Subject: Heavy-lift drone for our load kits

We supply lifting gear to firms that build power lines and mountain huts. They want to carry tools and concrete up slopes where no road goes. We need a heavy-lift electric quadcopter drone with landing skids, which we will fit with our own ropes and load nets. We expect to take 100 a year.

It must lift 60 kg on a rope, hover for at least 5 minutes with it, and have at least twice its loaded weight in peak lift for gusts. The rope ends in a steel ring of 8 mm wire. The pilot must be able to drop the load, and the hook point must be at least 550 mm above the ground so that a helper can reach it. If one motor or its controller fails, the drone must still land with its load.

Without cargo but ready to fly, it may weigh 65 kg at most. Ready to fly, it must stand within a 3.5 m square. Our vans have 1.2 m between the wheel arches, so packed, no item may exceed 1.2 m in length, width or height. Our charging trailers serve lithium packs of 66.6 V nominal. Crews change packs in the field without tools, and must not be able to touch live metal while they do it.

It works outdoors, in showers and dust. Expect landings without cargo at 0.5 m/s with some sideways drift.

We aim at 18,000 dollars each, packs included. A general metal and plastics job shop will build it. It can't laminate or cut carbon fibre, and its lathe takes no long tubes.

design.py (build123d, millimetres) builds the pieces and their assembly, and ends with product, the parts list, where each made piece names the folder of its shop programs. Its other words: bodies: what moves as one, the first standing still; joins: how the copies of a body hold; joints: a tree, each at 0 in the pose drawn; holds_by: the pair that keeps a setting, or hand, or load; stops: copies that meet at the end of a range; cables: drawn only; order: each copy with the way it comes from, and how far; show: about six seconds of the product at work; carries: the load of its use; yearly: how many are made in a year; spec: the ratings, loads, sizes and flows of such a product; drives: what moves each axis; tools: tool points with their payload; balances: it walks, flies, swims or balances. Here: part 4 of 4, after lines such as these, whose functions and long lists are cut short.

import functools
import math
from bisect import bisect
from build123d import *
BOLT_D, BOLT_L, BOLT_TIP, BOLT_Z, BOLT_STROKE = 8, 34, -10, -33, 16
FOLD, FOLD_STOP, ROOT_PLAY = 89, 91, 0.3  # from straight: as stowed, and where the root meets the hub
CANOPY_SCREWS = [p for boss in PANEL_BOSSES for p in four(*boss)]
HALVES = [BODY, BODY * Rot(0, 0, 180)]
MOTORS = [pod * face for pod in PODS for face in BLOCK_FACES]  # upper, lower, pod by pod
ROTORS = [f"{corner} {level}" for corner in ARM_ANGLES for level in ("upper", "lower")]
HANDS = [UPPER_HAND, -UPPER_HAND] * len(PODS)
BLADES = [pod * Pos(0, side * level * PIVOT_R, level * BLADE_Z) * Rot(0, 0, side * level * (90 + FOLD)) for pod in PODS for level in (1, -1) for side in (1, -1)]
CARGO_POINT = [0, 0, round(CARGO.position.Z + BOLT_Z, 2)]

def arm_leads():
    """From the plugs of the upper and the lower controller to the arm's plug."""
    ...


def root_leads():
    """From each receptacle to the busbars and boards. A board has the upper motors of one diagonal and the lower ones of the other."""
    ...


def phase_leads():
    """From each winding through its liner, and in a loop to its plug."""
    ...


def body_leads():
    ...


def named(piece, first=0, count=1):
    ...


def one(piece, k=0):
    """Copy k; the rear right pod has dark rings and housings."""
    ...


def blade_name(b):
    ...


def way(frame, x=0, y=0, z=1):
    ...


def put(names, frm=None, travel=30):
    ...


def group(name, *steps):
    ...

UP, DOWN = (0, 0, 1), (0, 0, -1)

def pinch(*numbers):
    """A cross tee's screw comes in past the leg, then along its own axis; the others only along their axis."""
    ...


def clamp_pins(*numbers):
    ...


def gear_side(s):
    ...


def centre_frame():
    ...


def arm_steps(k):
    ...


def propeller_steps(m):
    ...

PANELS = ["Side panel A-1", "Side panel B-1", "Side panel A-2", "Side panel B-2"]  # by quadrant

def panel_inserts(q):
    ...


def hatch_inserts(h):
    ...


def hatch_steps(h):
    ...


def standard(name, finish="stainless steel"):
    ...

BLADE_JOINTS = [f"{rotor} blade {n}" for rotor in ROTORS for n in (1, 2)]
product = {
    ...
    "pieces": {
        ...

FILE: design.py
        "Damper screw": standard("ISO7380 M4x5"),
    },
    "bodies": {
        "frame": ["Bottom plate-1"],
        **{
            rotor: [
                *[one(piece, m) for piece in ("Bell cap", "Rotor ring", "Magnet ring", "Motor shaft", "Bearing spacer", "Shaft retainer", "Retainer screw", "Coding pin", "Coding blank", "Hub", "Hub plate")],
                *[name for piece in ("Bearing inner ring", "Pivot screw", "Blade bush", "Friction washer", "Pressure washer", "Disc spring") for name in named(piece, 2 * m, 2)],
                *named("Hub screw", 4 * m, 4),
            ]
            for m, rotor in enumerate(ROTORS)
        },
        **{name: [blade_name(b)] for b, name in enumerate(BLADE_JOINTS)},
        "release bolt": ["Release bolt-1"],
    },
    # Threads come without a join, but each screw that has no lock nut or lock washer is set in its metal thread with medium threadlocker
    "joins": [
        *[[one("Arm grommet", first + k), one(seat, k), "press"] for k in range(4) for first, seat in ((0, "Arm ferrule"), (4, "Pod block"))],
        *[[one(a, k), one(b, k), how] for k in range(4) for a, b, how in (("Socket dowel", "Arm socket", "press"), ("Arm tube", "Arm ferrule", "glue"), ("Arm tube", "Pod block", "glue"), ("Leg", "Square tee", "glue"), ("Leg", "Leg socket", "clamp"))],
        *[[one(a, m), one(b, m), how] for m in range(8) for a, b, how in (("Stator core", "Motor base", "glue"), ("Lead liner", "Motor base", "press"), ("Magnet ring", "Rotor ring", "glue"), ("Rotor ring", "Bell cap", "glue"), ("Motor shaft", "Bell cap", "press"), ("Coding pin", "Bell cap", "press"), ("Speed controller", "Controller housing", "glue"))],
        *[[one(plug, m), one("Speed controller", m), "press"] for m in range(8) for plug in ("Phase plug", "Controller plug")],
        *[[one("Pod gasket", k), one("Pod block", k), "glue"] for k in range(4)],
        *[[one("Arm pin", k), one("Arm ferrule", k // 2), "press"] for k in range(8)],
        *[[one("Tee pin", 8 * n + k), one(piece, k), "press"] for n, piece in enumerate(("Cross tee", "Square tee")) for k in range(8)],
        *[[one("Clamp pin", k), clamp, "press"] for k, clamp in enumerate(named("Cross tee", 0, 8) + named("Square tee", 0, 8) + named("Leg socket", 0, 4))],
        # A light press with retaining compound, since the warm base grows more than the ring
        *[[one("Bearing outer ring", k), one("Motor base", k // 2), "press"] for k in range(16)],
        *[[one("Cross tee", k), one("Leg", k // 4 * 2 + k % 2), "glue"] for k in range(8)],
        *[[one("Cross tee", k), one(("Upper cross tube", "Lower cross tube")[k // 2 % 2], (k + k // 4) % 2), "clamp"] for k in range(8)],
        *[[one("Square tee", k), one("Side brace", k // 2), "clamp"] for k in range(4)],
        *[[one("Square tee", 4 + k), one("Leg", k), "clamp"] for k in range(4)],
        *[[one(piece, first + k), one("Skid", k // 2), how] for k in range(4) for piece, first, how in (("Square tee", 4, "glue"), ("Skid sleeve", 0, "press"), ("Skid plug", 0, "press"))],
        # The inserts are pressed in hot, and the plastic flows round their knurls
        *[[insert, panel, "press"] for q, panel in enumerate(PANELS) for insert in panel_inserts(q)],
        *[[insert, one("Hatch", h), "press"] for h in range(2) for insert in hatch_inserts(h)],
        *[[one("Panel seal", h), one("Side panel A", h), "glue"] for h in range(2)],
        ["Hatch seal-1", "Hatch-1", "glue"],
        *[[one("Hatch latch", h), "Bottom plate-1", "snap"] for h in range(2)],
        *[[one("Battery pack", h), "Top plate-1", "snap"] for h in range(2)],
        *[[one("Battery pad", k), one("Battery tray", k // 2), "glue"] for k in range(4)],
    ],
    "joints": [
        *[{"name": rotor, "type": "hinge", "on": "frame", "moves": rotor, "at": list(MOTORS[m].position), "axis": [0, 0, HANDS[m]]} for m, rotor in enumerate(ROTORS)],
        *[
            {"name": name, "type": "hinge", "on": ROTORS[b // 2], "moves": name, "at": list(BLADES[b].position), "axis": way(MOTORS[b // 2], z=2 * (b % 2) - 1), "range": [FOLD - FOLD_STOP, FOLD + FOLD_STOP], "holds_by": [one("Pressure washer", b), blade_name(b)]}
            for b, name in enumerate(BLADE_JOINTS)
        ],
        {"name": "release", "type": "slide", "on": "frame", "moves": "release bolt", "at": CARGO_POINT, "axis": [1, 0, 0], "range": [0, BOLT_STROKE]},
    ],
    "stops": [
        *[{"joint": name, "at": FOLD + end * FOLD_STOP, "between": [blade_name(b), one("Hub", b // 2)]} for b, name in enumerate(BLADE_JOINTS) for end in (-1, 1)],
        *[{"joint": "release", "at": end, "between": ["Release bolt-1", "Cargo release-1"]} for end in (0, BOLT_STROKE)],
    ],
    # Direct drive at 0.174 N m per ampere; the controller brakes electrically, needs no encoder, and limits the speed to 3,000 rpm.
    # With its full load the aircraft hovers at 1,540 rpm and 9.7 N m. The propeller takes the peak torque at 2,320 rpm: 655 N a pod. With the draw capped at 700 A, all four lift 2.2 times the weight.
    # The release's bolt needs 180 N to slide out from under the full load.
    "drives": [
        *[{"joint": rotor, "by": [one("Stator core", m), one("Magnet ring", m)], "rated": 11, "peak": 22, "speed": 18000, "brake": False} for m, rotor in enumerate(ROTORS)],
        {"joint": "release", "by": ["Cargo release-1", "Release bolt-1"], "rated": 250, "peak": 250, "speed": 32, "brake": True},
    ],
    "tools": [{"on": "Release bolt-1", "at": CARGO_POINT, "payload_kg": 60}],
    # The cargo hangs on a rope, which swings 22 degrees fore and aft before it meets a lower cross tube; a snagged load is dropped. In flight the pods lift it, not the skids
    "carries": [{"on": ["Cargo release-1"], "newtons": 600}],
    "balances": True,
    # Rails
    #   66.6 V (75.6 V full), 210 A in hover, 715 A in a burst, which the flight controller caps at 350 A a pack: two packs of 360 A, their sockets, 35 mm2 leads, the two busbars. One pack alone bears the hover.
    #   12 V, 1 A, twice and not joined: a converter on each power board, fed from the busbars by 1 mm2 leads, with a 5 A fuse at the bar and 2 A on the board.
    #   Enable, 8 V, 0.2 mA a controller: each board's 12 V, through its own pole of the arming switch, its latch and a resistor for each branch, so a shorted lead stops one motor.
    # Loads
    #   Each motor, 63 A rated, 127 A peak: its speed controller, by three 6 mm2 phase leads and their plug.
    #   Each speed controller, 26 A in hover, 90 A in a burst: the busbars, by a 10 mm2 pair; enable, address and CAN (500 kbit/s) from a power board, by a five-core lead; all through the arm's connector and one plug in the pod.
    #     A controller reads its address at power-up from a resistor beside its socket on the board. So the address belongs to the corner, and any arm flies in any corner.
    #     Each board and its bus has one motor on every arm, two of each hand: these four lift 1,480 N, enough to land.
    #   Flight controller, with receiver, radio and cargo release 0.73 A: either board, through a resettable fuse and a diode; a six-core lead each, which also has CAN, bus voltage and the state of the latch.
    #   Packs: current, charge, cell voltages and temperature go to the flight controller's third bus, by a four-core lead from each socket.
    #   Cargo release, 0.1 A: the flight controller, by a four-core lead with its command and the bolt's position.
    #   Satellite receiver and radio: the flight controller, by a short lead each. Antennas: the receiver, and aerials: the radio, by coax.
    # Stop
    #   Each board's enable lines hang on a latch that is off at power-up. A three-core lead of its own goes to the radio, whose start contact sets it and whose stop contact, in series with the arming switch, drops it.
    #   A dead or booting radio can't start the drives; an open core or a pulled plug stops them; after a stop they stay off. A lost link in flight leaves the latch set, and the flight controller lands.
    #   The flight controller only reads the latches back, and won't arm until it has seen both drop and set. So the pilot starts and stops from outside the rotors.
    #   The arming switch locks the drives out for work on the ground, and the packs' buttons make the busbars dead.
    "cables": [*arm_leads(), *root_leads(), *phase_leads(), *body_leads()],
    "order": [
        gear_side(0),
        put("@gear side 1"),
        put(named("Upper cross tube", 0, 2) + named("Lower cross tube", 0, 2), (1, 0, 0), 35),
        gear_side(1),
        put("@gear side 2", (1, 0, 0), 35),
        *clamp_pins(*range(8)),
        *pinch(*range(8)),
        centre_frame(),
        put("@centre frame", UP, 80),
        put([name for k in range(4) for name in named("Frame bolt", 6 * k, 4)], UP, 90),
        put(named("Damper", 0, 4), UP, 10),
        group("avionics", put("Avionics tray-1"), put(["Flight controller-1", "Satellite receiver-1", "Radio-1"], UP), put(named("Module screw", 0, 8), DOWN, 10)),
        put("@avionics", UP),
        put(named("Damper screw", 0, 4), UP, 10),
        *[step for k in range(4) for step in arm_steps(k)],
        *[put(named(piece, first, 8), UP, 60) for piece, first in (("Arm lug", 0), ("Arm lug", 8), ("Lug washer", 4), ("Arm lug screw", 0))],
        put(named("Busbar hood", 0, 2), UP, 70),
        put(named("Hood screw", 0, 4), UP, 10),
        *[step for q, panel in enumerate(PANELS) for step in (group(f"panel {q + 1}", put(panel), put(panel_inserts(q), DOWN, 10), *[put(one("Panel seal", q // 2), way(HALVES[q // 2], 0, -1, 0), 10)] * (q % 2 == 0)), put(f"@panel {q + 1}", UP, 90))],
        put(named("Canopy screw", 0, len(CANOPY_SCREWS)), DOWN, 80),
        *[step for m in range(8) for step in propeller_steps(m)],
        *[put([one("Battery pack", h), one("Pack plug", h)], UP, 100) for h in range(2)],
        put(named("Pack knob", 0, 4), UP, 40),
        *[step for h in range(2) for step in hatch_steps(h)],
    ],
    "show": [
        {"move": {name: FOLD for name in BLADE_JOINTS}, "seconds": 1.5},
        {"move": {rotor: 360 for rotor in ROTORS}, "seconds": 1.5, "steady": True},
        {"move": {rotor: 1800 for rotor in ROTORS}, "seconds": 2.4, "steady": True},
        {"move": {**{rotor: 2160 for rotor in ROTORS}, "release": BOLT_STROKE}, "seconds": 0.6, "steady": True},
    ],
    "spec": {"grams": 53400, "volts": 66.6, "loads": [{"on": "Pod block-1", "newtons": 655, "way": list(UP)}]},
}
